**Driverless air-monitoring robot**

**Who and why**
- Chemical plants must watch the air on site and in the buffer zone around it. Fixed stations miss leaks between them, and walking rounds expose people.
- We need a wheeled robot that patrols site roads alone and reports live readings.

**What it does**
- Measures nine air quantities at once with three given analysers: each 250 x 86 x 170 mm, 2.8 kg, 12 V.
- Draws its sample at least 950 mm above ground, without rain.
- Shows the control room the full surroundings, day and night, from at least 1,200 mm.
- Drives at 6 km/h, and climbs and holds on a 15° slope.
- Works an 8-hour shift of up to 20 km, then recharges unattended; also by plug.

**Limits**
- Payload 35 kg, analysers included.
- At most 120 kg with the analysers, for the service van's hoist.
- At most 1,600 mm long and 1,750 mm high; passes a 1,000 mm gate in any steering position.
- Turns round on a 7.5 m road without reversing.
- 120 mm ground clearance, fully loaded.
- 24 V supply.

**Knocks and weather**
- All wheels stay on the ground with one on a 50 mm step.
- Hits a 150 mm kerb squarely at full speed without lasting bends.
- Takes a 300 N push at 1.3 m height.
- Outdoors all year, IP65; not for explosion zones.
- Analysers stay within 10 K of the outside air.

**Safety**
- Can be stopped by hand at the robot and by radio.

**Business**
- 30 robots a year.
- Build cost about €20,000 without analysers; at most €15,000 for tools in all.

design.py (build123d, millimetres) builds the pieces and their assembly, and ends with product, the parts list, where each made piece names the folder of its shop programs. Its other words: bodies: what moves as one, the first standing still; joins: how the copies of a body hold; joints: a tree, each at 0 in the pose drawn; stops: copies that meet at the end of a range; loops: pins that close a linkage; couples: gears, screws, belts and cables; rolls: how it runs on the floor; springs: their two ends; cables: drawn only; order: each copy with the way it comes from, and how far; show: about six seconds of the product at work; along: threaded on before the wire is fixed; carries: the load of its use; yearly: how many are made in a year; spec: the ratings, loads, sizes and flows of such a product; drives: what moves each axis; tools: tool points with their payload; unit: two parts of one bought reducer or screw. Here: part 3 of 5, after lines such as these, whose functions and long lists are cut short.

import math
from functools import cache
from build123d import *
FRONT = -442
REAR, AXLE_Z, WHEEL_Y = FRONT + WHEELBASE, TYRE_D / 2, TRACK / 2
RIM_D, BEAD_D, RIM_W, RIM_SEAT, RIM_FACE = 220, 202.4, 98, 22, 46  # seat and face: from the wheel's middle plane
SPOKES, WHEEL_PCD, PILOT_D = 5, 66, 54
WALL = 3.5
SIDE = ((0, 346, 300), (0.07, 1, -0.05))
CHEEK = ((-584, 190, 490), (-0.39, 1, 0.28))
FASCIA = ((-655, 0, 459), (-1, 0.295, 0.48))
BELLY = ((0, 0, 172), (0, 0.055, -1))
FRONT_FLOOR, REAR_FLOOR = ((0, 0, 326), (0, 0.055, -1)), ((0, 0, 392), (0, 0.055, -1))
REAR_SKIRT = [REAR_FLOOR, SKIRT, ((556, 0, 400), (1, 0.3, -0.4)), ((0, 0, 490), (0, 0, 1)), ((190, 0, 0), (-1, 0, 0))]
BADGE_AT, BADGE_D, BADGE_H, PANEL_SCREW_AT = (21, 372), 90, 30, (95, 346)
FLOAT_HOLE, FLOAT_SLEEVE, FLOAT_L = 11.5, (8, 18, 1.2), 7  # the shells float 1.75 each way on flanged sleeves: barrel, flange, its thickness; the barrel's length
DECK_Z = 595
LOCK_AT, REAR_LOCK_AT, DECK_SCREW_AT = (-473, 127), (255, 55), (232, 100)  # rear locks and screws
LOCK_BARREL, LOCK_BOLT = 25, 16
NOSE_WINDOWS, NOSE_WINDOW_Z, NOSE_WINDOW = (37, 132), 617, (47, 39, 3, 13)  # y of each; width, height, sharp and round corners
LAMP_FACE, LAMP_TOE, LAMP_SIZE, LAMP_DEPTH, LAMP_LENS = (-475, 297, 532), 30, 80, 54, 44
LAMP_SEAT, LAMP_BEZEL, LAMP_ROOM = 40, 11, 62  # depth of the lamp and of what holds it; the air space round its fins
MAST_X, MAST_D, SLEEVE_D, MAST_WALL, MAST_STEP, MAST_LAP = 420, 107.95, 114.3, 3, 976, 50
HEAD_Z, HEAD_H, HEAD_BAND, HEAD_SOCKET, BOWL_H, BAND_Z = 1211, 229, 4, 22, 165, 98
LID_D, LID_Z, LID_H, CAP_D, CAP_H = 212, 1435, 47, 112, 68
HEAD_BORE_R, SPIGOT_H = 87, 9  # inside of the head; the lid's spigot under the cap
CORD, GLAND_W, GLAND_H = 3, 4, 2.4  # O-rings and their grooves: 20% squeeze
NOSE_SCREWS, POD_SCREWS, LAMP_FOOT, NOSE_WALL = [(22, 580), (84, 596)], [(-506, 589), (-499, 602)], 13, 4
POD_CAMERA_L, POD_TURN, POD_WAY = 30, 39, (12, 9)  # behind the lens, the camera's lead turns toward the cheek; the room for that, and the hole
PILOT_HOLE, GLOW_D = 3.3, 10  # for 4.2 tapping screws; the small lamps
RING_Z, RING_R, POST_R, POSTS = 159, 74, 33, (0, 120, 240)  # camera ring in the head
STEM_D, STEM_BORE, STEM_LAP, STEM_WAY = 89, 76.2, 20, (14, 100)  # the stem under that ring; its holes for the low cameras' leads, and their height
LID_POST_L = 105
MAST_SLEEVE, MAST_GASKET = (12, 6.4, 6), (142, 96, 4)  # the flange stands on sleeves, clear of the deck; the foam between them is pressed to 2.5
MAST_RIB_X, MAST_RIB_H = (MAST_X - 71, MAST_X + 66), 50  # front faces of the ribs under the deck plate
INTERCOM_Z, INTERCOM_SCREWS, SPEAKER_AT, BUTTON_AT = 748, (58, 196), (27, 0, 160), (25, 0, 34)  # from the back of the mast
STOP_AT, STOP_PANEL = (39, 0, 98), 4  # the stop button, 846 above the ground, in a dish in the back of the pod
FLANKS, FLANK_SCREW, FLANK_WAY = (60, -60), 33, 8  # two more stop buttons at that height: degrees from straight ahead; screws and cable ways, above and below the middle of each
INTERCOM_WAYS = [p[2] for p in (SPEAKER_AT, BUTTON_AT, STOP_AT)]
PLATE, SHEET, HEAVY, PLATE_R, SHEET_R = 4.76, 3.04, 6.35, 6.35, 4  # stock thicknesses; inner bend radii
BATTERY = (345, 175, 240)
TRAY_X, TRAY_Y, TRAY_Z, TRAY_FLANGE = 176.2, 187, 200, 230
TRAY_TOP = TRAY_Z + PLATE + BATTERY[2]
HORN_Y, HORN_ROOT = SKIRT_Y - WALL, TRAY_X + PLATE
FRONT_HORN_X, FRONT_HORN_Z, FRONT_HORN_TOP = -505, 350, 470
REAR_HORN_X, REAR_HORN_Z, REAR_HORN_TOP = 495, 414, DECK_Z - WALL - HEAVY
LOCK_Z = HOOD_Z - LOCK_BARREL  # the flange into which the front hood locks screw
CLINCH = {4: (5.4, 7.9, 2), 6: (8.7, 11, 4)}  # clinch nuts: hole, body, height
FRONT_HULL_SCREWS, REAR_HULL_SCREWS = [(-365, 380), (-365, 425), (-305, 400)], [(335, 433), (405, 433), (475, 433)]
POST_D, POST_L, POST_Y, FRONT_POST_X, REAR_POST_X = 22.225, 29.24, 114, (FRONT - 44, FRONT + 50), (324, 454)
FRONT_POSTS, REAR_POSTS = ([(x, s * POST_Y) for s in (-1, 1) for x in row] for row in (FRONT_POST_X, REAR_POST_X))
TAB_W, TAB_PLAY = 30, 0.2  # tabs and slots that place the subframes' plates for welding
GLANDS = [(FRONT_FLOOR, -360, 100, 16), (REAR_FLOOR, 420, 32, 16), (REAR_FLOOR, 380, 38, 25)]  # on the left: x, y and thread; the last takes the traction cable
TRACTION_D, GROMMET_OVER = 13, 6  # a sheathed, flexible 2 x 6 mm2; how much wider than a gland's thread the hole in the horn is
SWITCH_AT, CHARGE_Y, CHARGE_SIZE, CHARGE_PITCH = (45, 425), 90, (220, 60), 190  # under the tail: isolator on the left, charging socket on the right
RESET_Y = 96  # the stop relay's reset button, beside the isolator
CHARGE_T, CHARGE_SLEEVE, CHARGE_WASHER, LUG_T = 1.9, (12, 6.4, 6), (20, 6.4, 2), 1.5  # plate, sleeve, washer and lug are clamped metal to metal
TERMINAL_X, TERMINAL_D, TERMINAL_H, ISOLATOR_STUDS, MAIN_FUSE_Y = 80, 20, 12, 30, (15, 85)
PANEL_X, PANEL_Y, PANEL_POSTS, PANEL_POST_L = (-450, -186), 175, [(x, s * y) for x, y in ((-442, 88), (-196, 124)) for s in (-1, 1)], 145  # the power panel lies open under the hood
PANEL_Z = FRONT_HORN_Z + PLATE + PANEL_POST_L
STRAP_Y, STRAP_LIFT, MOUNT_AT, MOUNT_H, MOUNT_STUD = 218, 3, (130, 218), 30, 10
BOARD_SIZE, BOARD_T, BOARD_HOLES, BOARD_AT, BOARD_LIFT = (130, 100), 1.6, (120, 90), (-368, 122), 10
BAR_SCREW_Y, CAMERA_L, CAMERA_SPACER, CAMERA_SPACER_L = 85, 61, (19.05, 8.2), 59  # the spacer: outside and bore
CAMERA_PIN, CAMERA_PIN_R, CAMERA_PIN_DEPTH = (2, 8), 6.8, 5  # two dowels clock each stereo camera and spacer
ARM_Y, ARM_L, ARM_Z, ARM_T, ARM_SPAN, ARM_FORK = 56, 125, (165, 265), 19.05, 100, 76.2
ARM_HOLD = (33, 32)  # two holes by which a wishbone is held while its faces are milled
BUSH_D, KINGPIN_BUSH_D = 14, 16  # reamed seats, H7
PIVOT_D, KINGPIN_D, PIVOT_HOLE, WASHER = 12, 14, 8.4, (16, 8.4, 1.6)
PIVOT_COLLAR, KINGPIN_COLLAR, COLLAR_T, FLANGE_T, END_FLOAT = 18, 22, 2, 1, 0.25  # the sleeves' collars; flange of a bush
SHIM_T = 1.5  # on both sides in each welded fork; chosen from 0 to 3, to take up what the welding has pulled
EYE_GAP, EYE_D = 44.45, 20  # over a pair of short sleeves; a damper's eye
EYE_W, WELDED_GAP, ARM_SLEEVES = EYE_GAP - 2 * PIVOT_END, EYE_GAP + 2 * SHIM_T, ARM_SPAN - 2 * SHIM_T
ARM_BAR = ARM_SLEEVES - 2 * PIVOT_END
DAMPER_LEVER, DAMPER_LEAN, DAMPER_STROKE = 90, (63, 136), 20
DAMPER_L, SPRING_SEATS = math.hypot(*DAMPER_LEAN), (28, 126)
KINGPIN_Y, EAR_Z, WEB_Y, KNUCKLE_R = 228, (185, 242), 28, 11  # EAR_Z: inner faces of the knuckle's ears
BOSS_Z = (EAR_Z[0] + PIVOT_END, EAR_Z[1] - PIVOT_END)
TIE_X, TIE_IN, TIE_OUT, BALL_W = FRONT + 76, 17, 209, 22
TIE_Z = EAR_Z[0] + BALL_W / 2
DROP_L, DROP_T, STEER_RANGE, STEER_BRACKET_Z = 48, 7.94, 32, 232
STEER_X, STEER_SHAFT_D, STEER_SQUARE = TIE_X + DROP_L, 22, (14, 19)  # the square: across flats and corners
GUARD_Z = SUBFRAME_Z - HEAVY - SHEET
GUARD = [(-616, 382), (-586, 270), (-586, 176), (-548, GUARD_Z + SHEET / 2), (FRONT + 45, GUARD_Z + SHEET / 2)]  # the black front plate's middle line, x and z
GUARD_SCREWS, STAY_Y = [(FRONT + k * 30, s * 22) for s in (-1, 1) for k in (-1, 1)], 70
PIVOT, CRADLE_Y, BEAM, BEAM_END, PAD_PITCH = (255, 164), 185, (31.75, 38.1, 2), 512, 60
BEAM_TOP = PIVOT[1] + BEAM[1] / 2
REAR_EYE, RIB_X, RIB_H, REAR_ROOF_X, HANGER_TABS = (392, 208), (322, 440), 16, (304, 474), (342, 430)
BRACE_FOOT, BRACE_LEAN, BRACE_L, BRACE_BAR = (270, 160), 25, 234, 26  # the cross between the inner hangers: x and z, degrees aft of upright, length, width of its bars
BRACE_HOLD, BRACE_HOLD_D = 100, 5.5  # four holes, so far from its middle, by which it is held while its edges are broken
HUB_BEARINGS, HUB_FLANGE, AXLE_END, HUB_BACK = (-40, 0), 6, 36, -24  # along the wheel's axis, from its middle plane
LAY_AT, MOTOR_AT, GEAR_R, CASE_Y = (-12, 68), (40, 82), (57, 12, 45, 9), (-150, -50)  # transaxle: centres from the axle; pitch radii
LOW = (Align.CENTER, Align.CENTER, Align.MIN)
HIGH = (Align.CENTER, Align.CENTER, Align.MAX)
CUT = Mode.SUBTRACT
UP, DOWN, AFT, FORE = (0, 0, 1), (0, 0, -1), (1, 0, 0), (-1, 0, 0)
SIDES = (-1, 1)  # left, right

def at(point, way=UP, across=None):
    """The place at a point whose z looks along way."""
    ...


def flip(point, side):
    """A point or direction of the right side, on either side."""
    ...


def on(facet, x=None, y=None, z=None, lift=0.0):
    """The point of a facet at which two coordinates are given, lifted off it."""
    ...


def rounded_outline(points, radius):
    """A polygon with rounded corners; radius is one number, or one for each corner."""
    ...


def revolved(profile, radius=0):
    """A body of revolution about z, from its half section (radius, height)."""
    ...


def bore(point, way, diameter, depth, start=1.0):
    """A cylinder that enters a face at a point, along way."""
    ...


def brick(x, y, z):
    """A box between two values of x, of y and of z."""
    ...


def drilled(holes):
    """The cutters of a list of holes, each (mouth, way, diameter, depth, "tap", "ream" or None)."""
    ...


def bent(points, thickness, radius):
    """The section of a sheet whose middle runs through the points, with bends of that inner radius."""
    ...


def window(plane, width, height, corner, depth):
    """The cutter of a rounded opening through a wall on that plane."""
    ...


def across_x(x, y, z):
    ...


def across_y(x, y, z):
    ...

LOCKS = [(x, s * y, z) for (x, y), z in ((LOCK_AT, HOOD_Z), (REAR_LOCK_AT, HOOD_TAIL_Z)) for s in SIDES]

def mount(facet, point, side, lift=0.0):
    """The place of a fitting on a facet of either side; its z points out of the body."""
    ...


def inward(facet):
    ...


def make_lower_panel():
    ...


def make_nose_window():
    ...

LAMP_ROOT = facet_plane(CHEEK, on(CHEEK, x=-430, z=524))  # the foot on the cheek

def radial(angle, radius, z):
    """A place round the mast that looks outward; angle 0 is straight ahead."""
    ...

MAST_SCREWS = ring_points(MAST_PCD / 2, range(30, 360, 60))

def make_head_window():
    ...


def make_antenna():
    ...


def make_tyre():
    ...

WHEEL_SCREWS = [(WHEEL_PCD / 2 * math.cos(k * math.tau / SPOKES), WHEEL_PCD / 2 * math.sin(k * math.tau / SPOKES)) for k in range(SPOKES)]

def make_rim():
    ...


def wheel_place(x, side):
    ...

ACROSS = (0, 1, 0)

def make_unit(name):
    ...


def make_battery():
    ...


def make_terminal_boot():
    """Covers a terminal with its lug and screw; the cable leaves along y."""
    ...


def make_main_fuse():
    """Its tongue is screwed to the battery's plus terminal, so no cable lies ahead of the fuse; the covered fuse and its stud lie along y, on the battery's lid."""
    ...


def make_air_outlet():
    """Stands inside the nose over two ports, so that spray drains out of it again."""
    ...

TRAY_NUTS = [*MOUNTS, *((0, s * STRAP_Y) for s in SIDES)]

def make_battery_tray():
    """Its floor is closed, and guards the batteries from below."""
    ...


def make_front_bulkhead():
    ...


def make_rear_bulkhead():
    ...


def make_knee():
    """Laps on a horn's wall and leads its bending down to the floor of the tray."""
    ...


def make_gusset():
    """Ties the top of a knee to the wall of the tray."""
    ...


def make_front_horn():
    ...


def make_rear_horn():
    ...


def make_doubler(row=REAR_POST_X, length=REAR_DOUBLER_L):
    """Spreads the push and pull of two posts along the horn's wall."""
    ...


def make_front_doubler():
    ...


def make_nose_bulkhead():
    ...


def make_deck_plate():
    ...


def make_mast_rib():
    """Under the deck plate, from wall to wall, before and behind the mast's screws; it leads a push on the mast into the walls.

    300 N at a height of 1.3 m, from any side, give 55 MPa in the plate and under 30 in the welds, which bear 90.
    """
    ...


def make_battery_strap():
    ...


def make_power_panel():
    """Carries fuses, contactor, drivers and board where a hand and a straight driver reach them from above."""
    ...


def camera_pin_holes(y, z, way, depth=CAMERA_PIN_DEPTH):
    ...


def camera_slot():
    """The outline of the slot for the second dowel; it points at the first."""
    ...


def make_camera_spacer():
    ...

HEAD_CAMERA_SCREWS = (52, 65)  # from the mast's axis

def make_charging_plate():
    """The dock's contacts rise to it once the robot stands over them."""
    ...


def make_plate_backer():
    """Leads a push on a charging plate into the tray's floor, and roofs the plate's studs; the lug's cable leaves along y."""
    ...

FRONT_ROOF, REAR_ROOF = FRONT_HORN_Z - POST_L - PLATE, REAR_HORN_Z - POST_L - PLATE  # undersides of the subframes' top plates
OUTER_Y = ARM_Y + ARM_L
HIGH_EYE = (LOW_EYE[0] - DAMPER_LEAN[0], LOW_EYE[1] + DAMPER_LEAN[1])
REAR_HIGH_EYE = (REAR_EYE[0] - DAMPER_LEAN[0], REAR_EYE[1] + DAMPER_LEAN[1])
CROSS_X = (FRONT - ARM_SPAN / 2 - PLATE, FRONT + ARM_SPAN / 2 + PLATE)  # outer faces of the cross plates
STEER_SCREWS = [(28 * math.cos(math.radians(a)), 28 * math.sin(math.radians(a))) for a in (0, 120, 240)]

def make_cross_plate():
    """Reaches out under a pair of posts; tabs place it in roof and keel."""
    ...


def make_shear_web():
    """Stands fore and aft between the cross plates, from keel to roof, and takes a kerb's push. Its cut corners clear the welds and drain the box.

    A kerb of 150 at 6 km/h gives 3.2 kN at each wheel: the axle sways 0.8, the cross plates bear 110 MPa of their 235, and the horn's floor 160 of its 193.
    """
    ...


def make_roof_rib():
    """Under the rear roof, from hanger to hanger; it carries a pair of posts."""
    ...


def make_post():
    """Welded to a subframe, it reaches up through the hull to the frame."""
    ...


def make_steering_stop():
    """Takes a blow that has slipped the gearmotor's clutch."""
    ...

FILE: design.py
def make_front_guard():
    """The black plate between the front wheels; it runs on under the subframe as a skid."""
    with BuildPart() as guard:
        extrude(Plane.XZ * bent(GUARD, SHEET, SHEET_R), amount=80, both=True)
        lean = (Vector(GUARD[0]) - Vector(GUARD[1])).normalized()
        top = Plane((GUARD[0][0], 0, GUARD[0][1]), x_dir=(0, 1, 0), z_dir=Vector(0, 1, 0).cross(Vector(lean.X, 0, lean.Y)))
        for s in SIDES:
            extrude(top * rounded_outline([(s * 40, 1), (s * 81, -46), (s * 81, 1)], 0), amount=4, both=True, mode=CUT)
        add([bore((*p, GUARD_Z), UP, 6.6, 6) for p in GUARD_SCREWS], mode=CUT)
    return guard.part


def make_guard_stay():
    """Bears on the front cross plate."""
    x = GUARD[1][0] + SHEET / 2
    with BuildPart() as stay:
        with BuildSketch():
            add(rounded_outline([(x, 182), (CROSS_X[0], 160), (CROSS_X[0], 205), (x + 25, 266), (x, 266)], [0, 0, 0, 10, 0]))
        extrude(amount=SHEET)
    return stay.part


def wishbone_holes():
    bar, fork = ARM_BAR / 2, ARM_FORK / 2
    leg = fork - EYE_GAP / 2 + 3
    return [hole for k in SIDES for hole in (((k * bar, 0, 0), (-k, 0, 0), BUSH_D, bar + 5, "ream"), ((k * fork, ARM_L, 0), (-k, 0, 0), 8.1, leg, None), ((k * fork, DAMPER_LEVER, 0), (-k, 0, 0), 8.1, leg, None))]


def wishbone_hold_holes():
    return [((k * ARM_HOLD[0], ARM_HOLD[1], ARM_T / 2), DOWN, 6.6, ARM_T + 1, None) for k in SIDES]


def wishbone_outline():
    bar, fork, gap = ARM_BAR / 2, ARM_FORK / 2, EYE_GAP / 2
    half = [(bar, -12), (bar, 30), (fork, 74), (fork, ARM_L + 12), (gap, ARM_L + 12), (gap, 11)]
    return rounded_outline([*half, *((-x, y) for x, y in half[::-1])], [1.5, 20, 20, 1.5, 1.5, 8, 8, 1.5, 1.5, 20, 20, 1.5])


def make_wishbone():
    with BuildPart() as arm:
        extrude(wishbone_outline(), amount=ARM_T / 2, both=True)
        add(drilled(wishbone_holes() + wishbone_hold_holes()), mode=CUT)
    return arm.part


def upright_outline():
    spine, nose = 13, KINGPIN_Y - OUTER_Y + 15
    low, high = ARM_Z[0] - spine, ARM_Z[1] + spine
    return rounded_outline([(-spine, low), (spine, low), (spine, BOSS_Z[0]), (nose, BOSS_Z[0]), (nose, BOSS_Z[1]), (spine, BOSS_Z[1]), (spine, high), (-spine, high)], [12, 12, 8, 3, 3, 8, 12, 12])


def make_upright():
    """Joins the wishbones' outer ends and carries the kingpin's bushes."""
    with BuildPart() as upright:
        extrude(Plane.YZ * upright_outline(), amount=EYE_W / 2, both=True)
        add([bore((-30, 0, z), AFT, BUSH_D, 60) for z in ARM_Z], mode=CUT)
        add(bore((0, KINGPIN_Y - OUTER_Y, BOSS_Z[1]), DOWN, KINGPIN_BUSH_D, 70), mode=CUT)
    return upright.part


def knuckle_section(side):
    low, high, web = EAR_Z[0] - HEAVY / 2, EAR_Z[1] + HEAVY / 2, WEB_Y + HEAVY / 2
    return [(side * y, z) for y, z in ((-50, low), (web, low), (web, high), (-50, high))]


def spigot_hole(side):
    return [((0, side * WEB_Y, AXLE_Z), (0, side, 0), 20, 10, None)]


def knuckle_holes(side):
    return [((0, 0, EAR_Z[1] + HEAVY), DOWN, 10.1, 10, None), ((0, 0, EAR_Z[0] - HEAVY), UP, 10.1, 10, None), ((TIE_X - FRONT, side * (TIE_OUT - KINGPIN_Y), EAR_Z[0]), DOWN, 10.1, 10, None)]


def make_knuckle(side):
    """A clevis about the kingpin; its lower ear runs back as the steering arm. What the brake leaves the ears open, the kingpin draws shut on its sleeve."""
    x, y = TIE_X - FRONT, TIE_OUT - KINGPIN_Y
    ear = [(-22, 60), (-22, 8), (-11, -15), (11, -15), (22, 8), (22, 60)]
    arm = [(-22, 60), (-22, 8), (-11, -15), (30, -15), (x + 9, y - 16), (x + 16, y + 10), (22, 12), (22, 60)]
    middle = sum(EAR_Z) / 2
    with BuildPart() as knuckle:
        extrude(rounded_outline([(u, side * v) for u, v in arm], [0, 8, 10, 30, 11, 11, 4, 0]), amount=middle)
        extrude(Pos(0, 0, middle) * rounded_outline([(u, side * v) for u, v in ear], [0, 8, 10, 10, 8, 0]), amount=60)
        extrude(Plane.YZ * bent(knuckle_section(side), HEAVY, KNUCKLE_R), amount=120, both=True, mode=Mode.INTERSECT)
        add(drilled(spigot_hole(side) + knuckle_holes(side)), mode=CUT)
    return knuckle.part


def axle_end(seat):
    """The end of a wheel's shaft from its shoulder at seat: 20 for bearings or hub, then M16 x 1.5 behind a relief."""
    nut = HUB_BEARINGS[1] + 13.5
    return [(seat[0], seat[1]), (9.995, seat[1]), (9.995, nut - 0.7), (9.3, nut), (6.8, nut), (6.8, nut + 3), (8, nut + 3), (8, AXLE_END - 1), (7, AXLE_END), (0, AXLE_END)]


def stub_axle_profile():
    web = KINGPIN_Y + WEB_Y - WHEEL_Y
    return [(0, web + 1), (9.4, web + 1), (9.9, web + 1.5), (9.9, web + HEAVY), (13.5, web + HEAVY), *axle_end((13.5, HUB_BEARINGS[0]))]


def make_stub_axle():
    with BuildPart() as axle:
        add(revolved(stub_axle_profile()))
    return axle.part


FRONT_HUB, REAR_HUB = (HUB_BEARINGS[0] - 1, 28.5), (HUB_BACK, 21)  # back face, radius of the body


def hub_outside(back, body):
    """Flange and pilot for the 8 inch rim, from the back of the hub to its face."""
    pilot = PILOT_D / 2 - 0.05
    return [(body - 1, back), (body, back + 1), (body, HUB_FLANGE), (41, HUB_FLANGE), (42, HUB_FLANGE + 1), (42, RIM_SEAT), (pilot, RIM_SEAT), (pilot, RIM_SEAT + 3), (pilot - 0.5, RIM_SEAT + 3.5)]


def front_hub_bore():
    """Seats for two 6204 bearings, from the face to the back."""
    (inner, outer), seat = HUB_BEARINGS, 46.98 / 2  # 47 N7
    return [(24, RIM_SEAT + 3.5), (seat, RIM_SEAT + 3), (seat, outer), (20.5, outer), (20.5, inner + 14), (seat, inner + 14), (seat, inner - 0.5), (24, inner - 1)]


def rear_hub_bore():
    seat = HUB_BEARINGS[1] + 14
    return [(20, RIM_SEAT + 3.5), (20, seat), (10, seat), (10, HUB_BACK + 0.5), (10.5, HUB_BACK)]


def hub_holes():
    return [((*p, RIM_SEAT), DOWN, 6, RIM_SEAT - HUB_FLANGE + 3, "tap") for p in WHEEL_SCREWS]


def make_front_hub():
    with BuildPart() as hub:
        add(revolved([*hub_outside(*FRONT_HUB), *front_hub_bore()]))
        add(drilled(hub_holes()), mode=CUT)
    return hub.part


KEY, KEY_AT = (6, 12.8, 32), Pos(0, 0, -5)  # DIN 6885: width, keyway's floor in the hub from the axis, length


def make_rear_hub():
    with BuildPart() as hub:
        add(revolved([*hub_outside(*REAR_HUB), *rear_hub_bore()]))
        add(brick((0, KEY[1]), (-KEY[0] / 2, KEY[0] / 2), (HUB_BACK - 1, RIM_SEAT)), mode=CUT)
        add(drilled(hub_holes()), mode=CUT)
    return hub.part


def make_key():
    with BuildPart() as key:
        with BuildSketch(Plane.YZ.offset(6.5)):
            SlotOverall(KEY[2], KEY[0], rotation=90)
        extrude(amount=6)
    return key.part


def make_tube(outer, bore_d, length):
    with BuildPart() as tube:
        Cylinder(outer / 2, length, align=LOW)
        Hole(bore_d / 2)
    return tube.part


BEARING_SPACER, DAMPER_SPACER = (25.4, 20.5, HUB_BEARINGS[1] - HUB_BEARINGS[0] - 14), (15.875, PIVOT_HOLE, (ARM_SPAN - WELDED_GAP) / 2)


def make_bearing_spacer():
    return make_tube(*BEARING_SPACER)


def make_damper_spacer():
    return make_tube(*DAMPER_SPACER)


def make_drop_arm():
    """About the steering shaft, whose square it takes."""
    with BuildPart() as arm:
        with BuildSketch():
            add(rounded_outline([(18, -14), (18, 14), (-DROP_L - 13, 35), (-DROP_L - 13, -35)], 11))
            with Locations([(-DROP_L, s * TIE_IN) for s in SIDES]):
                Circle(5.1, mode=CUT)
            RectangleRounded(STEER_SQUARE[0] + 0.1, STEER_SQUARE[0] + 0.1, 0.8, mode=CUT)
        extrude(amount=DROP_T)
    return arm.part


ROD_END_L, ROD_END_GRIP, TIE_ROD_D = 43, 15, 12.7
TIE_ROD_L = TIE_OUT - TIE_IN - 2 * (ROD_END_L - ROD_END_GRIP)


def tie_rod_half():
    """From the middle to one end: M10 behind a relief. Half a turn of a rod end sets 0.6 degrees of toe."""
    end = TIE_ROD_L / 2
    return [(TIE_ROD_D / 2, 0), (TIE_ROD_D / 2, end - 30.5), (TIE_ROD_D / 2 - 0.5, end - 30), (3.9, end - 30), (3.9, end - 27), (5, end - 27), (5, end - 1), (4, end), (0, end)]


def make_tie_rod():
    half = tie_rod_half()
    with BuildPart() as rod:
        add(revolved([*((r, -z) for r, z in half[:0:-1]), *half[1:]]))
    return rod.part


# ---------------------------------------------------------------- rear subframe and cradle
def make_hanger():
    """Carries the cradle's pivot and the damper's upper eye; in x and z."""
    x, z = PIVOT
    with BuildPart() as hanger:
        with BuildSketch():
            front, back = REAR_ROOF_X[0] + 6, REAR_ROOF_X[1] - 6
            add(rounded_outline([(x - 24, z - 19), (x + 23, z - 19), (372, 338), (back, REAR_ROOF - 14), (back, REAR_ROOF), (front, REAR_ROOF), (300, 325)], [16, 14, 50, 5, 0, 0, 60]))
            with Locations([(tab, REAR_ROOF) for tab in HANGER_TABS]):
                Rectangle(TAB_W, 2 * PLATE - 1)
            with Locations(PIVOT, REAR_HIGH_EYE):
                Circle(PIVOT_HOLE / 2, mode=CUT)
        extrude(amount=PLATE)
    return hanger.part


def brace_place():
    lean = math.radians(BRACE_LEAN)
    return at((BRACE_FOOT[0], 0, BRACE_FOOT[1]), (math.cos(lean), 0, -math.sin(lean)), (0, 1, 0))


BRACE_HALF = CRADLE_Y - WELDED_GAP / 2 - PLATE

BRACE_SLOPE = math.atan2(BRACE_L - BRACE_BAR, 2 * BRACE_HALF)
BRACE_HOLES = [(i * BRACE_HOLD * math.cos(BRACE_SLOPE), j * BRACE_HOLD * math.sin(BRACE_SLOPE)) for i in SIDES for j in SIDES]


def make_hanger_brace():
    """A cross between the inner hangers: it leads a side blow of 1.5 kN from the cradle's pivots to the roof at 25 MPa, 32 beside its holes."""
    half, rail = BRACE_HALF, 14
    with BuildPart() as brace:
        with BuildSketch(), Locations((0, BRACE_L / 2)):
            for s in SIDES:
                Rectangle(3 * half, BRACE_BAR, rotation=s * math.degrees(BRACE_SLOPE))
            with GridLocations(2 * half - rail, 0, 2, 1):
                Rectangle(rail, BRACE_L)
            Rectangle(2 * half, BRACE_L, mode=Mode.INTERSECT)
            with Locations(BRACE_HOLES):
                Circle(BRACE_HOLD_D / 2, mode=CUT)
        extrude(amount=SHEET)
        corners = [e for f in brace.faces().filter_by(GeomType.PLANE) for e in f.edges().filter_by(Axis.Z)]
        fillet([e for e in dict.fromkeys(corners) if abs(e.center().X) < half - 1 and 1 < e.center().Y < BRACE_L - 1], 6)
    return brace.part


BEAM_START, BOSS_D, CRADLE_TIE = PIVOT[0] - 18, 22.225, (335, 25.4, 2)
CRADLE_TIE_L = 2 * CRADLE_Y - BEAM[0]


def beam_holes():
    pads = [((REAR + k * PAD_PITCH / 2, 0, end * BEAM[1] / 2), Vector(0, 0, -end), d, 6, None) for k in SIDES for end, d in ((1, 9), (-1, 16))]
    return [((PIVOT[0], -BEAM[0] / 2, 0), (0, 1, 0), 22.5, BEAM[0] + 9, None), *pads]


def box_section(width, height, wall):
    square = lambda w, h, r: rounded_outline([(-w / 2, -h / 2), (w / 2, -h / 2), (w / 2, h / 2), (-w / 2, h / 2)], r)
    return square(width, height, wall + 1) - square(width - 2 * wall, height - 2 * wall, 1)


def make_cradle_beam():
    with BuildPart() as beam:
        extrude(Plane.YZ.offset(BEAM_START) * box_section(*BEAM), amount=BEAM_END - BEAM_START, dir=AFT)
        add(drilled(beam_holes()), mode=CUT)
    return beam.part


BEAM_SLEEVE = (15.875, 9, BEAM[1] - BEAM[2])


def make_beam_sleeve():
    """Keeps a transaxle screw from crushing the beam."""
    return make_tube(*BEAM_SLEEVE)


def make_cradle_tie():
    with BuildPart() as tie:
        extrude(box_section(CRADLE_TIE[1], CRADLE_TIE[1], CRADLE_TIE[2]), amount=CRADLE_TIE_L / 2, both=True)
    return tie.part


def pivot_boss_holes():
    return [((0, 0, EYE_W), DOWN, BUSH_D, EYE_W + 2, "ream")]


def make_pivot_boss():
    return make_tube(BOSS_D, BUSH_D, EYE_W)


CLEVIS = [(s * (EYE_GAP + SHEET) / 2, z) for s, z in ((-1, REAR_EYE[1] + 13), (-1, BEAM_TOP + SHEET / 2), (1, BEAM_TOP + SHEET / 2), (1, REAR_EYE[1] + 13))]


def make_damper_clevis():
    with BuildPart() as clevis:
        extrude(Plane.YZ * bent(CLEVIS, SHEET, SHEET_R), amount=14, both=True)
        add(window(across_y(0, 0, REAR_EYE[1] - 37), 28, 100, 10, 40), mode=Mode.INTERSECT)
        add(bore((0, -40, REAR_EYE[1]), (0, 1, 0), 8.24, 80), mode=CUT)
    return clevis.part

# ---------------------------------------------------------------- bought: transaxle, about the rear axle
def along_y(profile, centre=(0, 0)):
    """A body of revolution about an axis across the robot, from its half section (radius, y)."""
    return at((centre[0], 0, centre[1]), (0, 1, 0), AFT) * revolved(profile)


def drum(radius, y0, y1, centre=(0, 0)):
    return bore((centre[0], y0, centre[1]), (0, 1, 0), 2 * radius, y1 - y0, 0)


TUBE_END, DIFF_Y = WHEEL_Y + HUB_BACK - 14, -103
# Ball bearings of the transaxle: bore, outside, width; then centre and y of each
AXLE_BEARING, CARRIER_BEARING, LAY_BEARING = (25, 42, 9), (35, 47, 7), (12, 28, 8)
AXLE_BEARINGS, CARRIER_BEARINGS = [((0, 0), y) for y in (8 - TUBE_END, TUBE_END - 17)], [((0, 0), y) for y in (-151, -56)]
LAY_BEARINGS = [(LAY_AT, -152), (LAY_AT, -56), (MOTOR_AT, -56), (MOTOR_AT, 102)]
SHAFT_SEAL, SHAFT_SEALS = (25, 38, 6), [((0, 0), y) for y in (1 - TUBE_END, TUBE_END - 7)]
PADS = [(k * PAD_PITCH / 2, s * CRADLE_Y, BEAM_TOP - AXLE_Z) for s in SIDES for k in SIDES]


def seats(size, places):
    return [drum(size[1] / 2, y, y + size[2], centre) for centre, y in places]


def make_transaxle_case():
    y0, y1 = CASE_Y
    lobes = (((0, 0), GEAR_R[0]), (LAY_AT, GEAR_R[2]), (MOTOR_AT, 30))
    with BuildPart() as case:
        add([drum(radius + 8, y0, y1, centre) for centre, radius in lobes])
        add([drum(52, y1 - 8, y1 + 4, MOTOR_AT), drum(31, y0 - 14, y1 + 16), drum(20, y0 - 6, y1 + 3, LAY_AT), drum(22, -TUBE_END, TUBE_END)])
        add([drum(26, s * (TUBE_END - 12) - 12, s * (TUBE_END - 12) + 12) for s in SIDES])
        add([brick((-PAD_PITCH / 2 - 10, PAD_PITCH / 2 + 10), (s * CRADLE_Y - 18, s * CRADLE_Y + 18), (PADS[0][2], -2)) for s in SIDES])
        add([drum(radius + 2.5, y0 + 6, y1 - 6, centre) for centre, radius in lobes], mode=CUT)
        add([drum(18.5, -TUBE_END, TUBE_END), drum(10, y1 - 8, y1 + 5, MOTOR_AT)], mode=CUT)
        add([*seats(AXLE_BEARING, AXLE_BEARINGS), *seats(CARRIER_BEARING, CARRIER_BEARINGS), *seats(LAY_BEARING, LAY_BEARINGS[:3]), *seats(SHAFT_SEAL, SHAFT_SEALS)], mode=CUT)
        add([bore(p, UP, 8, 18) for p in PADS], mode=CUT)
    return case.part


def make_ring(size):
    with BuildPart() as ring:
        add(revolved([(size[0] / 2 + 0.02, 0), (size[1] / 2, 0), (size[1] / 2, size[2]), (size[0] / 2 + 0.02, size[2])]))
    return ring.part


def make_drive_motor():
    with BuildPart() as motor:
        add(along_y([(45, CASE_Y[1] + 4), (49, CASE_Y[1] + 4), (49, 84), (51, 84), (51, 112), (8, 112), (8, 110), (14, 110), (14, 102), (45, 102), (45, 68), (35, 68), (35, -22), (45, -22)], MOTOR_AT))
        add(bore((MOTOR_AT[0], 98, MOTOR_AT[1]), FORE, 22, 58, -46))  # its sealed socket
    return motor.part


def make_motor_rotor():
    with BuildPart() as rotor:
        add(along_y([(0, -73), (GEAR_R[3] - 0.1, -73), (GEAR_R[3] - 0.1, -56), (6, -56), (6, -30), (34, -24), (34, 70), (18, 76), (18, 96), (8, 96), (8, 102), (6, 102), (6, 160), (0, 160)], MOTOR_AT))
    return rotor.part


def make_brake():
    with BuildPart() as brake:
        add(along_y([(6.1, 112), (44, 112), (44, 146), (40, 150), (6.1, 150)], MOTOR_AT))
        add(brick((MOTOR_AT[0] + 40, MOTOR_AT[0] + 72), (126, 132), (MOTOR_AT[1] - 5, MOTOR_AT[1] + 5)))  # hand release
        add(bore((MOTOR_AT[0], 130, MOTOR_AT[1]), FORE, 12, 52, -43))  # its sealed socket
    return brake.part


def make_motor_encoder():
    with BuildPart() as encoder:
        add(along_y([(6.1, 150), (24, 150), (24, 168), (0, 168), (0, 162), (6.1, 162)], MOTOR_AT))
        add(bore((MOTOR_AT[0], 159, MOTOR_AT[1]), FORE, 12, 32, -22))  # its sealed socket
    return encoder.part


def make_layshaft():
    pinion, wheel = GEAR_R[1] - 0.1, GEAR_R[2] - 0.1
    with BuildPart() as shaft:
        add(along_y([(0, -151.5), (6, -151.5), (6, -143.9), (pinion, -143.9), (pinion, -122), (9, -122), (9, -72), (wheel, -72), (wheel, -58), (8, -58), (8, -56.1), (6, -56.1), (6, -48.5), (0, -48.5)], LAY_AT))
    return shaft.part


def make_differential():
    """Final wheel, carrier, cross pin and both bevel pinions."""
    wheel, y = GEAR_R[0] - 0.1, DIFF_Y
    with BuildPart() as carrier:
        add(along_y([(12.55, -151), (17.5, -151), (17.5, -143.9), (21, -143.9), (21, -142), (wheel, -142), (wheel, -126), (38, -126), (38, -77), (20, -75), (20, -56.1), (17.5, -56.1), (17.5, -49), (12.55, -49), (12.55, y + 22), (31, y + 22), (31, y - 22), (12.55, y - 22)]))
        add(bore((0, y, -33), UP, 10, 66, 0))
        add([at((0, y, 0), (0, 0, k)) * revolved([(0, 13), (8, 13), (15, 25), (10, 31.5), (0, 31.5)]) for k in SIDES])
    return carrier.part


def make_half_shaft(side):
    """About its wheel's middle plane, from the side gear to the hub's thread."""
    gear = side * DIFF_Y - WHEEL_Y
    with BuildPart() as shaft:
        add(revolved([(0, gear + 8.3), (13, gear + 8.3), (25, gear + 15.3), (25, gear + 21.9), (12.5, gear + 21.9), *axle_end((12.5, HUB_BACK))]))
        add(KEY_AT * make_key(), mode=CUT)
    return shaft.part


# ---------------------------------------------------------------- bought: steering gearmotor, rod ends, dampers
STEER_FOOT = STEER_BRACKET_Z + HEAVY
DROP_Z = TIE_Z + BALL_W / 2


def make_steering_gearmotor():
    """Worm case with the overload clutch, motor, and on top the encoder, which reads the output shaft; about that shaft."""
    with BuildPart() as motor:
        Cylinder(38, 46, align=LOW)
        add([bore((-27, -34, 31), (0, 1, 0), 30, 70, 0), bore((-27, 36, 31), (0, 1, 0), 56, 104, 0), bore((0, 0, 46), UP, 38, 9)])
        add([bore((0, 0, 0), UP, STEER_SHAFT_D + 0.06, 40), bore((0, 0, 18), UP, 44, 14, 0), *(bore((*p, 0), UP, 6, 14) for p in STEER_SCREWS)], mode=CUT)
    return motor.part


def make_steering_shaft():
    shoulder, radius, flat = DROP_Z + DROP_T - STEER_FOOT, STEER_SHAFT_D / 2, STEER_SQUARE[0] / 2
    with BuildPart() as shaft:
        add(revolved([(0, shoulder), (radius, shoulder), (radius, 18.1), (21.5, 18.1), (21.5, 31.9), (radius, 31.9), (radius, 39), (0, 39)]))
        add(bore((0, 0, shoulder), DOWN, STEER_SQUARE[1], DROP_T - 0.5) & brick((-flat, flat), (-flat, flat), (-60, 0)))
        add(bore((0, 0, shoulder - DROP_T + 0.5), UP, 6, 18), mode=CUT)
    return shaft.part


def make_rod_end():
    """ISO 12240-4, M10 female; the shank runs along y."""
    with BuildPart() as eye:
        Cylinder(14, 10.5)
        add(at((0, 0, 0), (0, 1, 0)) * revolved([(0, 11), (5, 11), (7.5, 22), (7.5, 36), (9, 36), (9, ROD_END_L), (0, ROD_END_L)]))
        Sphere(10.55, mode=CUT)
        add(bore((0, ROD_END_L, 0), (0, -1, 0), 10, 20), mode=CUT)
    return eye.part


def make_rod_end_ball():
    with BuildPart() as ball:
        Sphere(10.5)
        Cylinder(6.8, BALL_W)
        Hole(5.03)
    return ball.part


def damper_eye(z):
    return bore((-EYE_W / 2, 0, z), AFT, EYE_D, EYE_W, 0), bore((-EYE_W / 2, 0, z), AFT, BUSH_D, EYE_W + 1)


def make_damper_body():
    """From the upper eye along z; the piston meets the ends of its bore."""
    eye, hole = damper_eye(0)
    with BuildPart() as body:
        add([eye, revolved([(0, 5), (7, 5), (13, 14), (13, 23), (20.5, 23), (20.5, SPRING_SEATS[0]), (13, SPRING_SEATS[0]), (13, 88), (5.03, 88), (5.03, 62 + DAMPER_STROKE), (10, 62 + DAMPER_STROKE), (10, 38 - DAMPER_STROKE), (0, 38 - DAMPER_STROKE)])])
        add(hole, mode=CUT)
    return body.part


def make_damper_rod():
    eye, hole = damper_eye(DAMPER_L)
    with BuildPart() as rod:
        add([eye, revolved([(0, 38), (9.96, 38), (9.96, 62), (5, 62), (5, SPRING_SEATS[1]), (20.5, SPRING_SEATS[1]), (20.5, SPRING_SEATS[1] + 4), (7, SPRING_SEATS[1] + 8), (7, DAMPER_L - 4), (0, DAMPER_L - 4)])])
        add(hole, mode=CUT)
    return rod.part


def make_damper_spring():
    length, wire = SPRING_SEATS[1] - SPRING_SEATS[0], 5
    path = Edge.make_helix((length - wire) / 9, length - wire, 17.5, (0, 0, wire / 2))
    with BuildPart() as spring:
        add(Solid.sweep(Face(Wire.make_circle(wire / 2, Plane(path @ 0, z_dir=path % 0))), path, is_frenet=True))
    return spring.part


def damper_places():
    """Front left, front right, rear left, rear right: at the upper eye, looking at the lower."""
    across, drop = DAMPER_LEAN
    return [*(at((FRONT, s * HIGH_EYE[0], HIGH_EYE[1]), (0, s * across, -drop), AFT) for s in SIDES),
            *(at((REAR_HIGH_EYE[0], s * CRADLE_Y, REAR_HIGH_EYE[1]), (across, 0, -drop), (0, 1, 0)) for s in SIDES)]


# ---------------------------------------------------------------- bought: sensors and small fittings
def make_turned(profile, radius=0):
    with BuildPart() as piece:
        add(revolved(profile, radius))
    return piece.part


def make_stereo_camera():
    with BuildPart() as camera:
        add(revolved([(3, 0), (9.5, 0), (9.5, CAMERA_L), (6, CAMERA_L), (5, CAMERA_L - 1), (0, CAMERA_L - 1), (0, 12), (3, 12)]))
        add(drilled(camera_pin_holes(0, 0, UP)[:1]), mode=CUT)
        extrude(camera_slot(), amount=CAMERA_PIN_DEPTH, dir=UP, mode=CUT)
    return camera.part


def make_pin(diameter, length):
    radius = diameter / 2
    return make_turned([(0, 0), (radius - 0.3, 0), (radius, 0.5), (radius, length - 0.5), (radius - 0.3, length), (0, length)])


def make_pivot_sleeve(diameter, collar, pair):
    """One of a pair, from the pivot's middle to its collar. Ground 0.02 under its size, with a lead-in."""
    inner, outer, length = diameter / 2 - 1.9, diameter / 2 - 0.01, pair / 2
    return make_turned([(inner, 0), (outer - 0.3, 0), (outer, 0.5), (outer, length - COLLAR_T), (collar / 2, length - COLLAR_T), (collar / 2, length), (inner, length)])


def make_float_sleeve():
    """Its barrel seats on the frame, so the screw doesn't load the shell."""
    barrel, flange, thickness = FLOAT_SLEEVE
    return make_turned([(2.65, -FLOAT_L), (barrel / 2, -FLOAT_L), (barrel / 2, 0), (flange / 2, 0), (flange / 2, thickness), (2.65, thickness)])


def make_ring_lug(stud):
    """Its barrel lies along y."""
    barrel = stud + 1
    with BuildPart() as lug:
        Cylinder(stud + 0.5, LUG_T, align=LOW)
        add([brick((-3.5, 3.5), (0, 16), (0, LUG_T)), bore((0, 14, barrel / 2 + 0.1), (0, 1, 0), barrel, 10, 0)])
        Hole(stud / 2 + 0.2)
    return lug.part


def make_pod_camera():
    return make_turned([(0, -POD_CAMERA_L), (9.55, -POD_CAMERA_L), (9.55, 0), (12, 0), (12, 2), (8, 2), (7, 1), (0, 1.5)])


def make_head_camera():
    """A 38 x 38 board camera with an M12 lens, about the mast's axis; it stands on y = 0."""
    with BuildPart() as camera:
        add([brick((-19, 19), (0, 38), (47, 70)), bore((0, 19, 70), UP, 14, 15)])
        add([bore((0, 0, r), (0, 1, 0), 3, 8) for r in HEAD_CAMERA_SCREWS], mode=CUT)
    return camera.part


def make_ranger():
    return make_turned([(0, -22), (9.7, -22), (9.7, 0), (12.5, 0), (12, 1.6), (0, 1.6)])


def make_glow_lamp():
    return make_turned([(0, -11), (GLOW_D / 2, -11), (GLOW_D / 2, 0), (6, 0), (6, 1), (4, 1), (2.5, 3), (0, 3.5)])


def make_work_lamp():
    with BuildPart() as lamp:
        with BuildSketch(Plane.XY.offset(-LAMP_SEAT)):
            RectangleRounded(LAMP_LENS, LAMP_LENS, 5)
        extrude(amount=LAMP_SEAT - 3)
        add([brick((k * 16, k * 30)[::k], (-30, 30), (z, z + 3)) for k in SIDES for z in range(3 - LAMP_SEAT, -LAMP_BEZEL - 2, 5)], mode=CUT)  # fins
        with Locations((0, 0, -6)), GridLocations(21, 21, 2, 2):
            Cone(4, 8.5, 3, align=LOW, mode=CUT)
            Sphere(2.8)
    return lamp.part


def make_hood_lock():
    """Flush screw lock: its head draws the hood onto the seals until the barrel seats."""
    with BuildPart() as lock:
        add(revolved([(0, -LOCK_BARREL - LOCK_BOLT), (3, -LOCK_BARREL - LOCK_BOLT), (3, -LOCK_BARREL), (9.3, -LOCK_BARREL), (9.3, 0), (15, 0), (14, 2), (0, 2)]))
        add(brick((-4, 4), (-0.8, 0.8), (-3, 3)), mode=CUT)
    return lock.part


def make_o_ring(bore_d):
    with BuildPart() as ring:
        Torus((bore_d + CORD) / 2, CORD / 2)
    return ring.part


def make_post_seal(floor, y, roof):
    """The foam ring round a post, at the height to which subframe and hull press it"""
    return make_tube(36, POST_D, on(floor, x=0, y=y).Z - roof - PLATE + 1.4)


def make_grommet(bore_d, hole, sheet):
    inner, groove = bore_d / 2, hole / 2
    return make_turned([(inner, 2.5), (inner, -sheet - 2.5), (groove, -sheet - 2.5), (groove + 1, -sheet), (groove, -sheet), (groove, 0), (groove + 2.5, 0), (groove + 2.5, 2.5)])


def make_pad(diameter, height):
    return make_turned([(0, 0), (0, -height), (diameter / 2 - 1.5, -height), (diameter / 2, 1.5 - height), (diameter / 2, 0)])


def make_shelf_mount():
    return make_turned([(0, -MOUNT_STUD), (3, -MOUNT_STUD), (3, 0), (10, 0), (10, MOUNT_H), (3, MOUNT_H), (3, MOUNT_H - 9), (0, MOUNT_H - 9)])


def make_stop_button():
    return make_turned([(0, -28), (10, -28), (10, -12), (11, -12), (11, 0), (14.5, 0), (14.5, 7), (9, 7), (9, 14), (19, 14), (19, 21), (12, 25), (0, 26)])


def make_charging_socket():
    """With its cap on."""
    return make_turned([(0, -28), (10, -28), (10, -12), (11, -12), (11, 0), (14.5, 0), (14.5, 3), (13, 3), (13, 14), (11, 16), (0, 16)])


def make_isolator():
    """Its neck passes through the panel from inside; the key stands out of it."""
    with BuildPart() as switch:
        add(revolved([(0, -WALL - 40), (26, -WALL - 40), (26, -WALL - 26), (20, -WALL - 20), (20, -WALL), (11, -WALL), (11, 12), (6, 12), (6, 18), (0, 18)]))
        add(brick((-3, 3), (-9.5, 9.5), (18, 40)))
        with Locations(*((0, k * ISOLATOR_STUDS / 2, -WALL - 40) for k in SIDES)):
            Cylinder(5, 10, align=HIGH)  # M10 terminals
    return switch.part


def make_call_button():
    return make_turned([(0, -16), (8, -16), (8, 0), (9.5, 0), (9, 2), (6, 2), (6, 3), (0, 3)])


def make_speaker():
    return make_turned([(0, -17), (11, -17), (11, -9), (22.6, -3), (22.6, 0), (20, 0), (6, -4), (0, -3)])


def make_satellite_antenna():
    return make_turned([(0, -22), (6, -22), (6, 0), (26, 0), (26, 12), (16, 19), (0, 20)])


def make_gland(d, way):
    neck, inner = d / 2, way / 2
    return make_turned([(inner, -8), (neck, -8), (neck, 0), (neck + 2.5, 0), (neck + 2.5, 3.5), (neck - 0.4, 3.5), (neck - 0.4, 5.5), (neck + 2.6, 5.5), (neck + 2.6, d + 3), (neck - 0.4, d + 9), (inner, d + 9)])


def make_bush(bore_d, outer, length):
    """A flanged plain bearing; the flange lies on z = 0."""
    return make_turned([(bore_d / 2 + 0.03, FLANGE_T), (bore_d / 2 + 0.03, -length), (outer / 2 - 0.3, -length), (outer / 2 + 0.02, 0.6 - length), (outer / 2 + 0.02, 0), (outer / 2 + 3, 0), (outer / 2 + 3, FLANGE_T)])


def make_inner_ring():
    return make_tube(28.6, 20, 14)


def make_outer_ring():
    """Of a 6204, with its seals."""
    return make_turned([(14.35, 0.3), (19.5, 0.3), (19.5, 0), (23.5, 0), (23.5, 14), (19.5, 14), (19.5, 13.7), (14.35, 13.7)])


def make_standoff(d, flats, length, stud=0):
    with BuildPart() as standoff:
        with BuildSketch():
            RegularPolygon(flats / 2, 6, major_radius=False)
        extrude(amount=length)
        add(bore((0, 0, length), DOWN, d, min(14, length - 2)), mode=CUT)
        add(bore((0, 0, 0), DOWN, d, stud, 0) if stud else bore((0, 0, 0), UP, d, 14), mode=Mode.ADD if stud else CUT)
    return standoff.part


# ---------------------------------------------------------------- bought: fasteners
HEADS = {"ISO4762": {3: (5.5, 3, 2.5), 4: (7, 4, 3), 5: (8.5, 5, 4), 6: (10, 6, 5), 8: (13, 8, 6), 10: (16, 10, 8)},
         "ISO7380": {4: (7.6, 2.2, 2.5), 5: (9.5, 2.75, 3), 6: (10.5, 3.3, 4), 8: (14, 4.4, 5)}, "TAPPING": {4.2: (8, 3.5, 2.5)}}  # across, high, key
NUTS = {"ISO7040": {6: (10, 5.2, 7), 8: (13, 6.8, 9.2), 10: (16, 8.4, 11.4)},
        "ISO4035": {10: (16, 5, 5), 12: (18, 6, 6)}, "DIN985": {16: (24, 10.5, 16)}, "panel": {16: (22, 4, 4), 22: (28, 5, 5), 25: (32, 4.5, 4.5)}}  # flats, hexagon's height, whole height


@cache
def make_screw(kind, d, length):
    across, high, key = HEADS[kind][d]
    head = [(across / 2, high - 0.5), (across / 2 - 0.5, high)] if kind == "ISO4762" else [(across / 2, high * 0.2), (across * 0.4, high * 0.65), (across * 0.22, high)]
    tip, point = (0.4, 3.4) if kind == "TAPPING" else (d / 2 - 0.6, 0.6)
    with BuildPart() as screw:
        add(revolved([(0, -length), (tip, -length), (d / 2, point - length), (d / 2, 0), (across / 2, 0), *head, (0, high)]))
        with BuildSketch(Plane.XY.offset(high)):
            RegularPolygon(key / 2, 6, major_radius=False)
        extrude(amount=-high * 0.55, mode=CUT)
    return screw.part


@cache
def make_nut(kind, d):
    flats, high, whole = NUTS[kind][d]
    with BuildPart() as nut:
        with BuildSketch():
            RegularPolygon(flats / 2, 6, major_radius=False)
        extrude(amount=high)
        Cylinder(flats * 0.46, whole, align=LOW)
        Hole(d / 2)
    return nut.part


@cache
def make_clinch_nut(d):
    hole, body, high = CLINCH[d]
    return make_turned([(d / 2, -0.9), (hole / 2, -0.9), (hole / 2, 0), (body / 2, 0), (body / 2, high), (d / 2, high)])


# ---------------------------------------------------------------- where the copies go; left before right
def axle_place(x, side, along=0.0):
    """On a wheel's axis, looking outward."""
    return at((x, side * (WHEEL_Y + along), AXLE_Z), (0, side, 0), AFT)


def outward(x, y, z, side):
    return Location((x, side * y, z), (0, 0, 90 - 90 * side))


def inside(facet, point, side):
    """The place of a screw or nut on the inner face of a body half."""
    return mount(facet, point, side, -WALL) * Rot(180, 0, 0)


def cradle_place(point, side, half_grip):
    """At the outer (half_grip > 0) or inner end of a pin across one beam of the cradle."""
    return at((point[0], side * (CRADLE_Y + half_grip), point[1]), (0, side * half_grip, 0))


def ring_places(places):
    return [TRANSAXLE * at((x, y, z), (0, 1, 0)) for (x, z), y in places]


def fitting_screws(side):
    """Nose half, pod and lamp housing are screwed from inside."""
    return [*(inside(FASCIA, on(FASCIA, y=y, z=z), side) for y, z in NOSE_SCREWS), *(inside(CHEEK, on(CHEEK, x=x, z=z), side) for x, z in POD_SCREWS),
            *(inside(CHEEK, LAMP_ROOT.from_local_coords((0, k * LAMP_FOOT)), side) for k in SIDES)]


TRANSAXLE, HEAD, INTERCOM = Pos(REAR, 0, AXLE_Z), Pos(MAST_X, 0, HEAD_Z), Pos(MAST_X + MAST_D / 2, 0, INTERCOM_Z)
SWITCH_POINT, BADGE_POINT = on(REAR_SKIRT[2], y=SWITCH_AT[0], z=SWITCH_AT[1]), on(SIDE, x=BADGE_AT[0], z=BADGE_AT[1])
GLAND_PLACES = [mount(floor, on(floor, x=x, y=y), -1) for floor, x, y, _ in GLANDS]
GROMMET_PLACES = [Pos(x, -y, (FRONT_HORN_Z if floor is FRONT_FLOOR else REAR_HORN_Z) + PLATE) for floor, x, y, _ in GLANDS]
RESET_POINT = on(REAR_SKIRT[2], y=RESET_Y, z=SWITCH_AT[1])
CHARGE_POINTS = [(on(BELLY, x=k * CHARGE_PITCH / 2, y=CHARGE_Y), s) for s in SIDES for k in SIDES]
POST_POINTS = [(*p, z) for posts, z in ((FRONT_POSTS, FRONT_HORN_Z), (REAR_POSTS, REAR_HORN_Z)) for p in posts]
FLOAT_PLACES = [place * Pos(0, 0, FLOAT_L) for place in (*(at((x, s * HORN_Y, z), (0, s, 0)) for s in SIDES for x, z in FRONT_HULL_SCREWS + REAR_HULL_SCREWS),
                                                         *(Pos(DECK_SCREW_AT[0], s * DECK_SCREW_AT[1], DECK_Z - WALL) for s in SIDES))]
CHARGE_STUDS = [at(flip(on(BELLY, x=k * CHARGE_PITCH / 2, y=CHARGE_Y, lift=-CHARGE_SLEEVE[2]), s), flip(inward(BELLY), s), (s, 0, 0)) for s in SIDES for k in SIDES]  # the front ones take the lugs
CAMERA_BACKS = [at((FRONT_HORN_X - ahead, s * y, NOSE_WINDOW_Z), FORE, ACROSS) for y, ahead in zip(NOSE_WINDOWS, (CAMERA_SPACER_L, 0)) for s in SIDES]
SPACER_BACKS = [place * Pos(0, 0, -CAMERA_SPACER_L) for place in CAMERA_BACKS[:2]]
FLANK_STOPS = [Pos(MAST_X, 0, INTERCOM_Z + STOP_AT[2]) * radial(angle, 0, 0) for angle in FLANKS]
STOP_BUTTONS = [INTERCOM * at(STOP_AT, AFT), *(place * Pos(0, 0, MAST_D / 2 + STOP_AT[0]) for place in FLANK_STOPS)]
MAST_GROMMETS = [*(INTERCOM * at((0, 0, z), AFT) for z in INTERCOM_WAYS), *(place * Pos(0, k * FLANK_WAY, MAST_D / 2) for place in FLANK_STOPS for k in SIDES)]
ARM_PIVOTS, BALLS = [(s, z) for s in SIDES for z in ARM_Z], [(TIE_X, s * y, TIE_Z) for s in SIDES for y in (TIE_IN, TIE_OUT)]
ROD_END_PLACES = [Location(ball, (0, 0, turn)) for ball, turn in zip(BALLS, (180, 0, 0, 180))]
WHEELS = [wheel_place(x, s) for x in (FRONT, REAR) for s in SIDES]
RING_TOP, LID_TOP, NUT_SEAT = RING_Z + SHEET, LID_Z + LID_H + SPIGOT_H, HUB_BEARINGS[1] + 14
CORNERS, STRAP_Z = [(k, s) for k in SIDES for s in SIDES], TRAY_TOP + STRAP_LIFT
TERMINALS = [at((k * TERMINAL_X, s * BATTERY[1] / 2, TRAY_TOP + TERMINAL_H), UP, (-k * s, 0, 0)) for k, s in CORNERS]  # the front ones' cables leave outward, the rear ones' inward
HANGER_GRIP, CLEVIS_GRIP, FORK_GRIP = WELDED_GAP / 2 + PLATE, EYE_GAP / 2 + SHEET, ARM_FORK / 2 + WASHER[2]
# From the middle of each pivot toward one cheek, then toward the other; each damper has its upper eye, then its lower
INNER_ENDS, OUTER_ENDS = ([at((FRONT, s * y, z), (k, 0, 0)) for s, z in ARM_PIVOTS for k in SIDES] for y in (ARM_Y, OUTER_Y))
KINGPIN_ENDS = [at((FRONT, s * KINGPIN_Y, sum(EAR_Z) / 2), way) for s in SIDES for way in (DOWN, UP)]
CRADLE_ENDS = [at((PIVOT[0], s * CRADLE_Y, PIVOT[1]), (0, s * k, 0)) for s in SIDES for k in SIDES]
EYE_ENDS = [place * at((0, 0, z), (k, 0, 0)) for place in damper_places() for z in (0, DAMPER_L) for k in SIDES]
UPPER_EYE_ENDS, FORK_EYE_ENDS = [place for n, place in enumerate(EYE_ENDS) if n % 4 < 2], EYE_ENDS[2:4] + EYE_ENDS[6:8]

if __name__ == "__main__":
    tyre, rim, wishbone, upright, stub_axle, front_hub, rear_hub = make_tyre(), make_rim(), make_wishbone(), make_upright(), make_stub_axle(), make_front_hub(), make_rear_hub()
    lower_panel, nose_window, head_window, antenna, charging_plate = make_lower_panel(), make_nose_window(), make_head_window(), make_antenna(), make_charging_plate()
    post, cross_plate, guard_stay, hanger, beam, boss, clevis = make_post(), make_cross_plate(), make_guard_stay(), make_hanger(), make_cradle_beam(), make_pivot_boss(), make_damper_clevis()
    tie_rod, rod_end, ball, key, bearing_spacer, damper_spacer, camera_spacer = make_tie_rod(), make_rod_end(), make_rod_end_ball(), make_key(), make_bearing_spacer(), make_damper_spacer(), make_camera_spacer()
    damper_body, damper_rod, damper_spring, inner_ring, outer_ring = make_damper_body(), make_damper_rod(), make_damper_spring(), make_inner_ring(), make_outer_ring()
    stereo_camera, pod_camera, head_camera, ranger, glow_lamp, work_lamp = make_stereo_camera(), make_pod_camera(), make_head_camera(), make_ranger(), make_glow_lamp(), make_work_lamp()
    battery, analyser, shelf_mount, gland, hood_lock = make_battery(), make_unit("Gas analyser"), make_shelf_mount(), make_gland(16, 10.4), make_hood_lock()
    knee, gusset, roof_rib, front_post_seal, rear_post_seal = make_knee(), make_gusset(), make_roof_rib(), make_post_seal(FRONT_FLOOR, POST_Y, FRONT_ROOF), make_post_seal(REAR_FLOOR, POST_Y, REAR_ROOF)
    stem_grommet = make_grommet(10, STEM_WAY[0], (STEM_D - STEM_BORE) / 2 + 0.9)
    horn_grommet, mast_grommet, beam_sleeve = make_grommet(13, 16 + GROMMET_OVER, PLATE), make_grommet(4, 10, MAST_WALL + 0.3), make_beam_sleeve()
    bush, kingpin_bush, axle_washer, strap_washer = make_bush(PIVOT_D, BUSH_D, 15), make_bush(KINGPIN_D, KINGPIN_BUSH_D, 20), make_tube(30, 17, 3), make_tube(17, 6.4, STRAP_LIFT)
    side_pad, end_pad, shim, washer = make_pad(22, 13), make_pad(20, 4), make_tube(PIVOT_COLLAR, PIVOT_HOLE, SHIM_T), make_tube(*WASHER)
    long_sleeve, short_sleeve = (make_pivot_sleeve(PIVOT_D, PIVOT_COLLAR, pair) for pair in (ARM_SLEEVES, EYE_GAP))
    kingpin_sleeve, shear_web, front_doubler = make_pivot_sleeve(KINGPIN_D, KINGPIN_COLLAR, EAR_Z[1] - EAR_Z[0]), make_shear_web(), make_front_doubler()
    float_sleeve, mast_sleeve, charge_sleeve, charge_washer = make_float_sleeve(), make_tube(*MAST_SLEEVE), make_tube(*CHARGE_SLEEVE), make_tube(*CHARGE_WASHER)
    float_ring, charge_ring = make_tube(FLOAT_SLEEVE[1], FLOAT_SLEEVE[0], FLOAT_L - WALL), make_tube(CHARGE_WASHER[0], CHARGE_SLEEVE[0], CHARGE_SLEEVE[2] - WALL)
    lug, terminal_lug, plate_backer, mast_rib = make_ring_lug(6), make_ring_lug(8), make_plate_backer(), make_mast_rib()

    boot, doubler, air_outlet, steering_stop, camera_pin, panel_post = make_terminal_boot(), make_doubler(), make_air_outlet(), make_steering_stop(), make_pin(*CAMERA_PIN), make_standoff(6, 10, PANEL_POST_L, 8)
    board_post, lid_post, tapping = make_standoff(3, 5.5, BOARD_LIFT, 6), make_standoff(4, 7, LID_POST_L), make_screw("TAPPING", 4.2, 13)
    axle_bearing, carrier_bearing, lay_bearing, shaft_seal = (make_ring(size) for size in (AXLE_BEARING, CARRIER_BEARING, LAY_BEARING, SHAFT_SEAL))
    assembly = Compound(children=[
        Pos() * make_battery_tray(),  # Battery tray-1
        Location(across_x(-HORN_ROOT, 0, 0)) * make_front_bulkhead(),  # Front bulkhead-1
        Location(across_x(TRAY_X, 0, 0)) * make_rear_bulkhead(),  # Rear bulkhead-1
        Pos() * make_front_horn(),  # Front horn-1
        Pos() * make_rear_horn(),  # Rear horn-1
        Pos() * make_nose_bulkhead(),  # Nose bulkhead-1
        Pos(0, 0, REAR_HORN_TOP) * make_deck_plate(),  # Deck plate-1
        *[Location(across_x(x, 0, REAR_HORN_TOP)) * mast_rib for x in MAST_RIB_X],  # Mast rib
        *[at((k * HORN_ROOT, s * (HORN_Y + PLATE / 2), 0), (0, -k, 0), (k, 0, 0)) * knee for k, s in CORNERS],  # Knee
        *[at((k * HORN_ROOT, s * (HORN_Y + PLATE), TRAY_TOP - PLATE / 2), (0, 0, k * s), (k, 0, 0)) * gusset for k, s in CORNERS],  # Gusset
        *[Pos(sum(REAR_POST_X) / 2, s * POST_Y, REAR_HORN_Z + PLATE) * doubler for s in SIDES],  # Doubler
        *[Pos(sum(FRONT_POST_X) / 2, s * POST_Y, FRONT_HORN_Z + PLATE) * front_doubler for s in SIDES],  # Front doubler
        *[at((MAST_X + x, y, REAR_HORN_TOP), DOWN) * make_clinch_nut(6) for x, y in MAST_SCREWS],  # Clinch nut
        *[at((*p, TRAY_TOP - PLATE), DOWN) * make_clinch_nut(6) for p in TRAY_NUTS],  # Tray nut
        *[at((x, y, z), DOWN) * make_clinch_nut(6) for (x, y, _), z in zip(LOCKS, (LOCK_Z - PLATE,) * 2 + (REAR_HORN_TOP,) * 2)],  # Lock nut
        *[outward(0, CHARGE_Y, TRAY_Z, s) * plate_backer for s in SIDES],  # Plate backer

        *[Pos(0, s * BATTERY[1] / 2, TRAY_Z + PLATE) * battery for s in SIDES],  # Battery
        TERMINALS[0] * make_main_fuse(),  # Main fuse-1
        *[place * terminal_lug for place in TERMINALS[1:]],  # Terminal lug
        *[place * Pos(0, 0, LUG_T) * make_screw("ISO7380", 8, 12) for place in TERMINALS],  # Terminal screw
        *[place * Pos(0, 0, -TERMINAL_H) * boot for place in TERMINALS],  # Terminal boot
        *[at((k * 148, s * TRAY_Y, 325), (0, s, 0)) * side_pad for s in SIDES for k in SIDES],  # Side pad
        *[at((k * TRAY_X, s * BATTERY[1] / 2, 410), (k, 0, 0)) * end_pad for s in SIDES for k in SIDES],  # End pad
        Pos(0, 0, STRAP_Z) * make_battery_strap(),  # Battery strap-1
        *[Pos(0, s * BATTERY[1] / 2, STRAP_Z) * end_pad for s in SIDES],  # Strap pad
        *[Pos(0, s * STRAP_Y, TRAY_TOP) * strap_washer for s in SIDES],  # Strap washer
        *[Pos(0, s * STRAP_Y, STRAP_Z + PLATE) * make_screw("ISO4762", 6, 20) for s in SIDES],  # Strap screw
        *[Pos(*p, FRONT_HORN_Z + PLATE) * panel_post for p in PANEL_POSTS],  # Panel post
        Pos(0, 0, PANEL_Z) * make_power_panel(),  # Power panel-1
        *[Pos(*p, PANEL_Z + SHEET) * make_screw("ISO4762", 6, 12) for p in PANEL_POSTS],  # Panel post screw
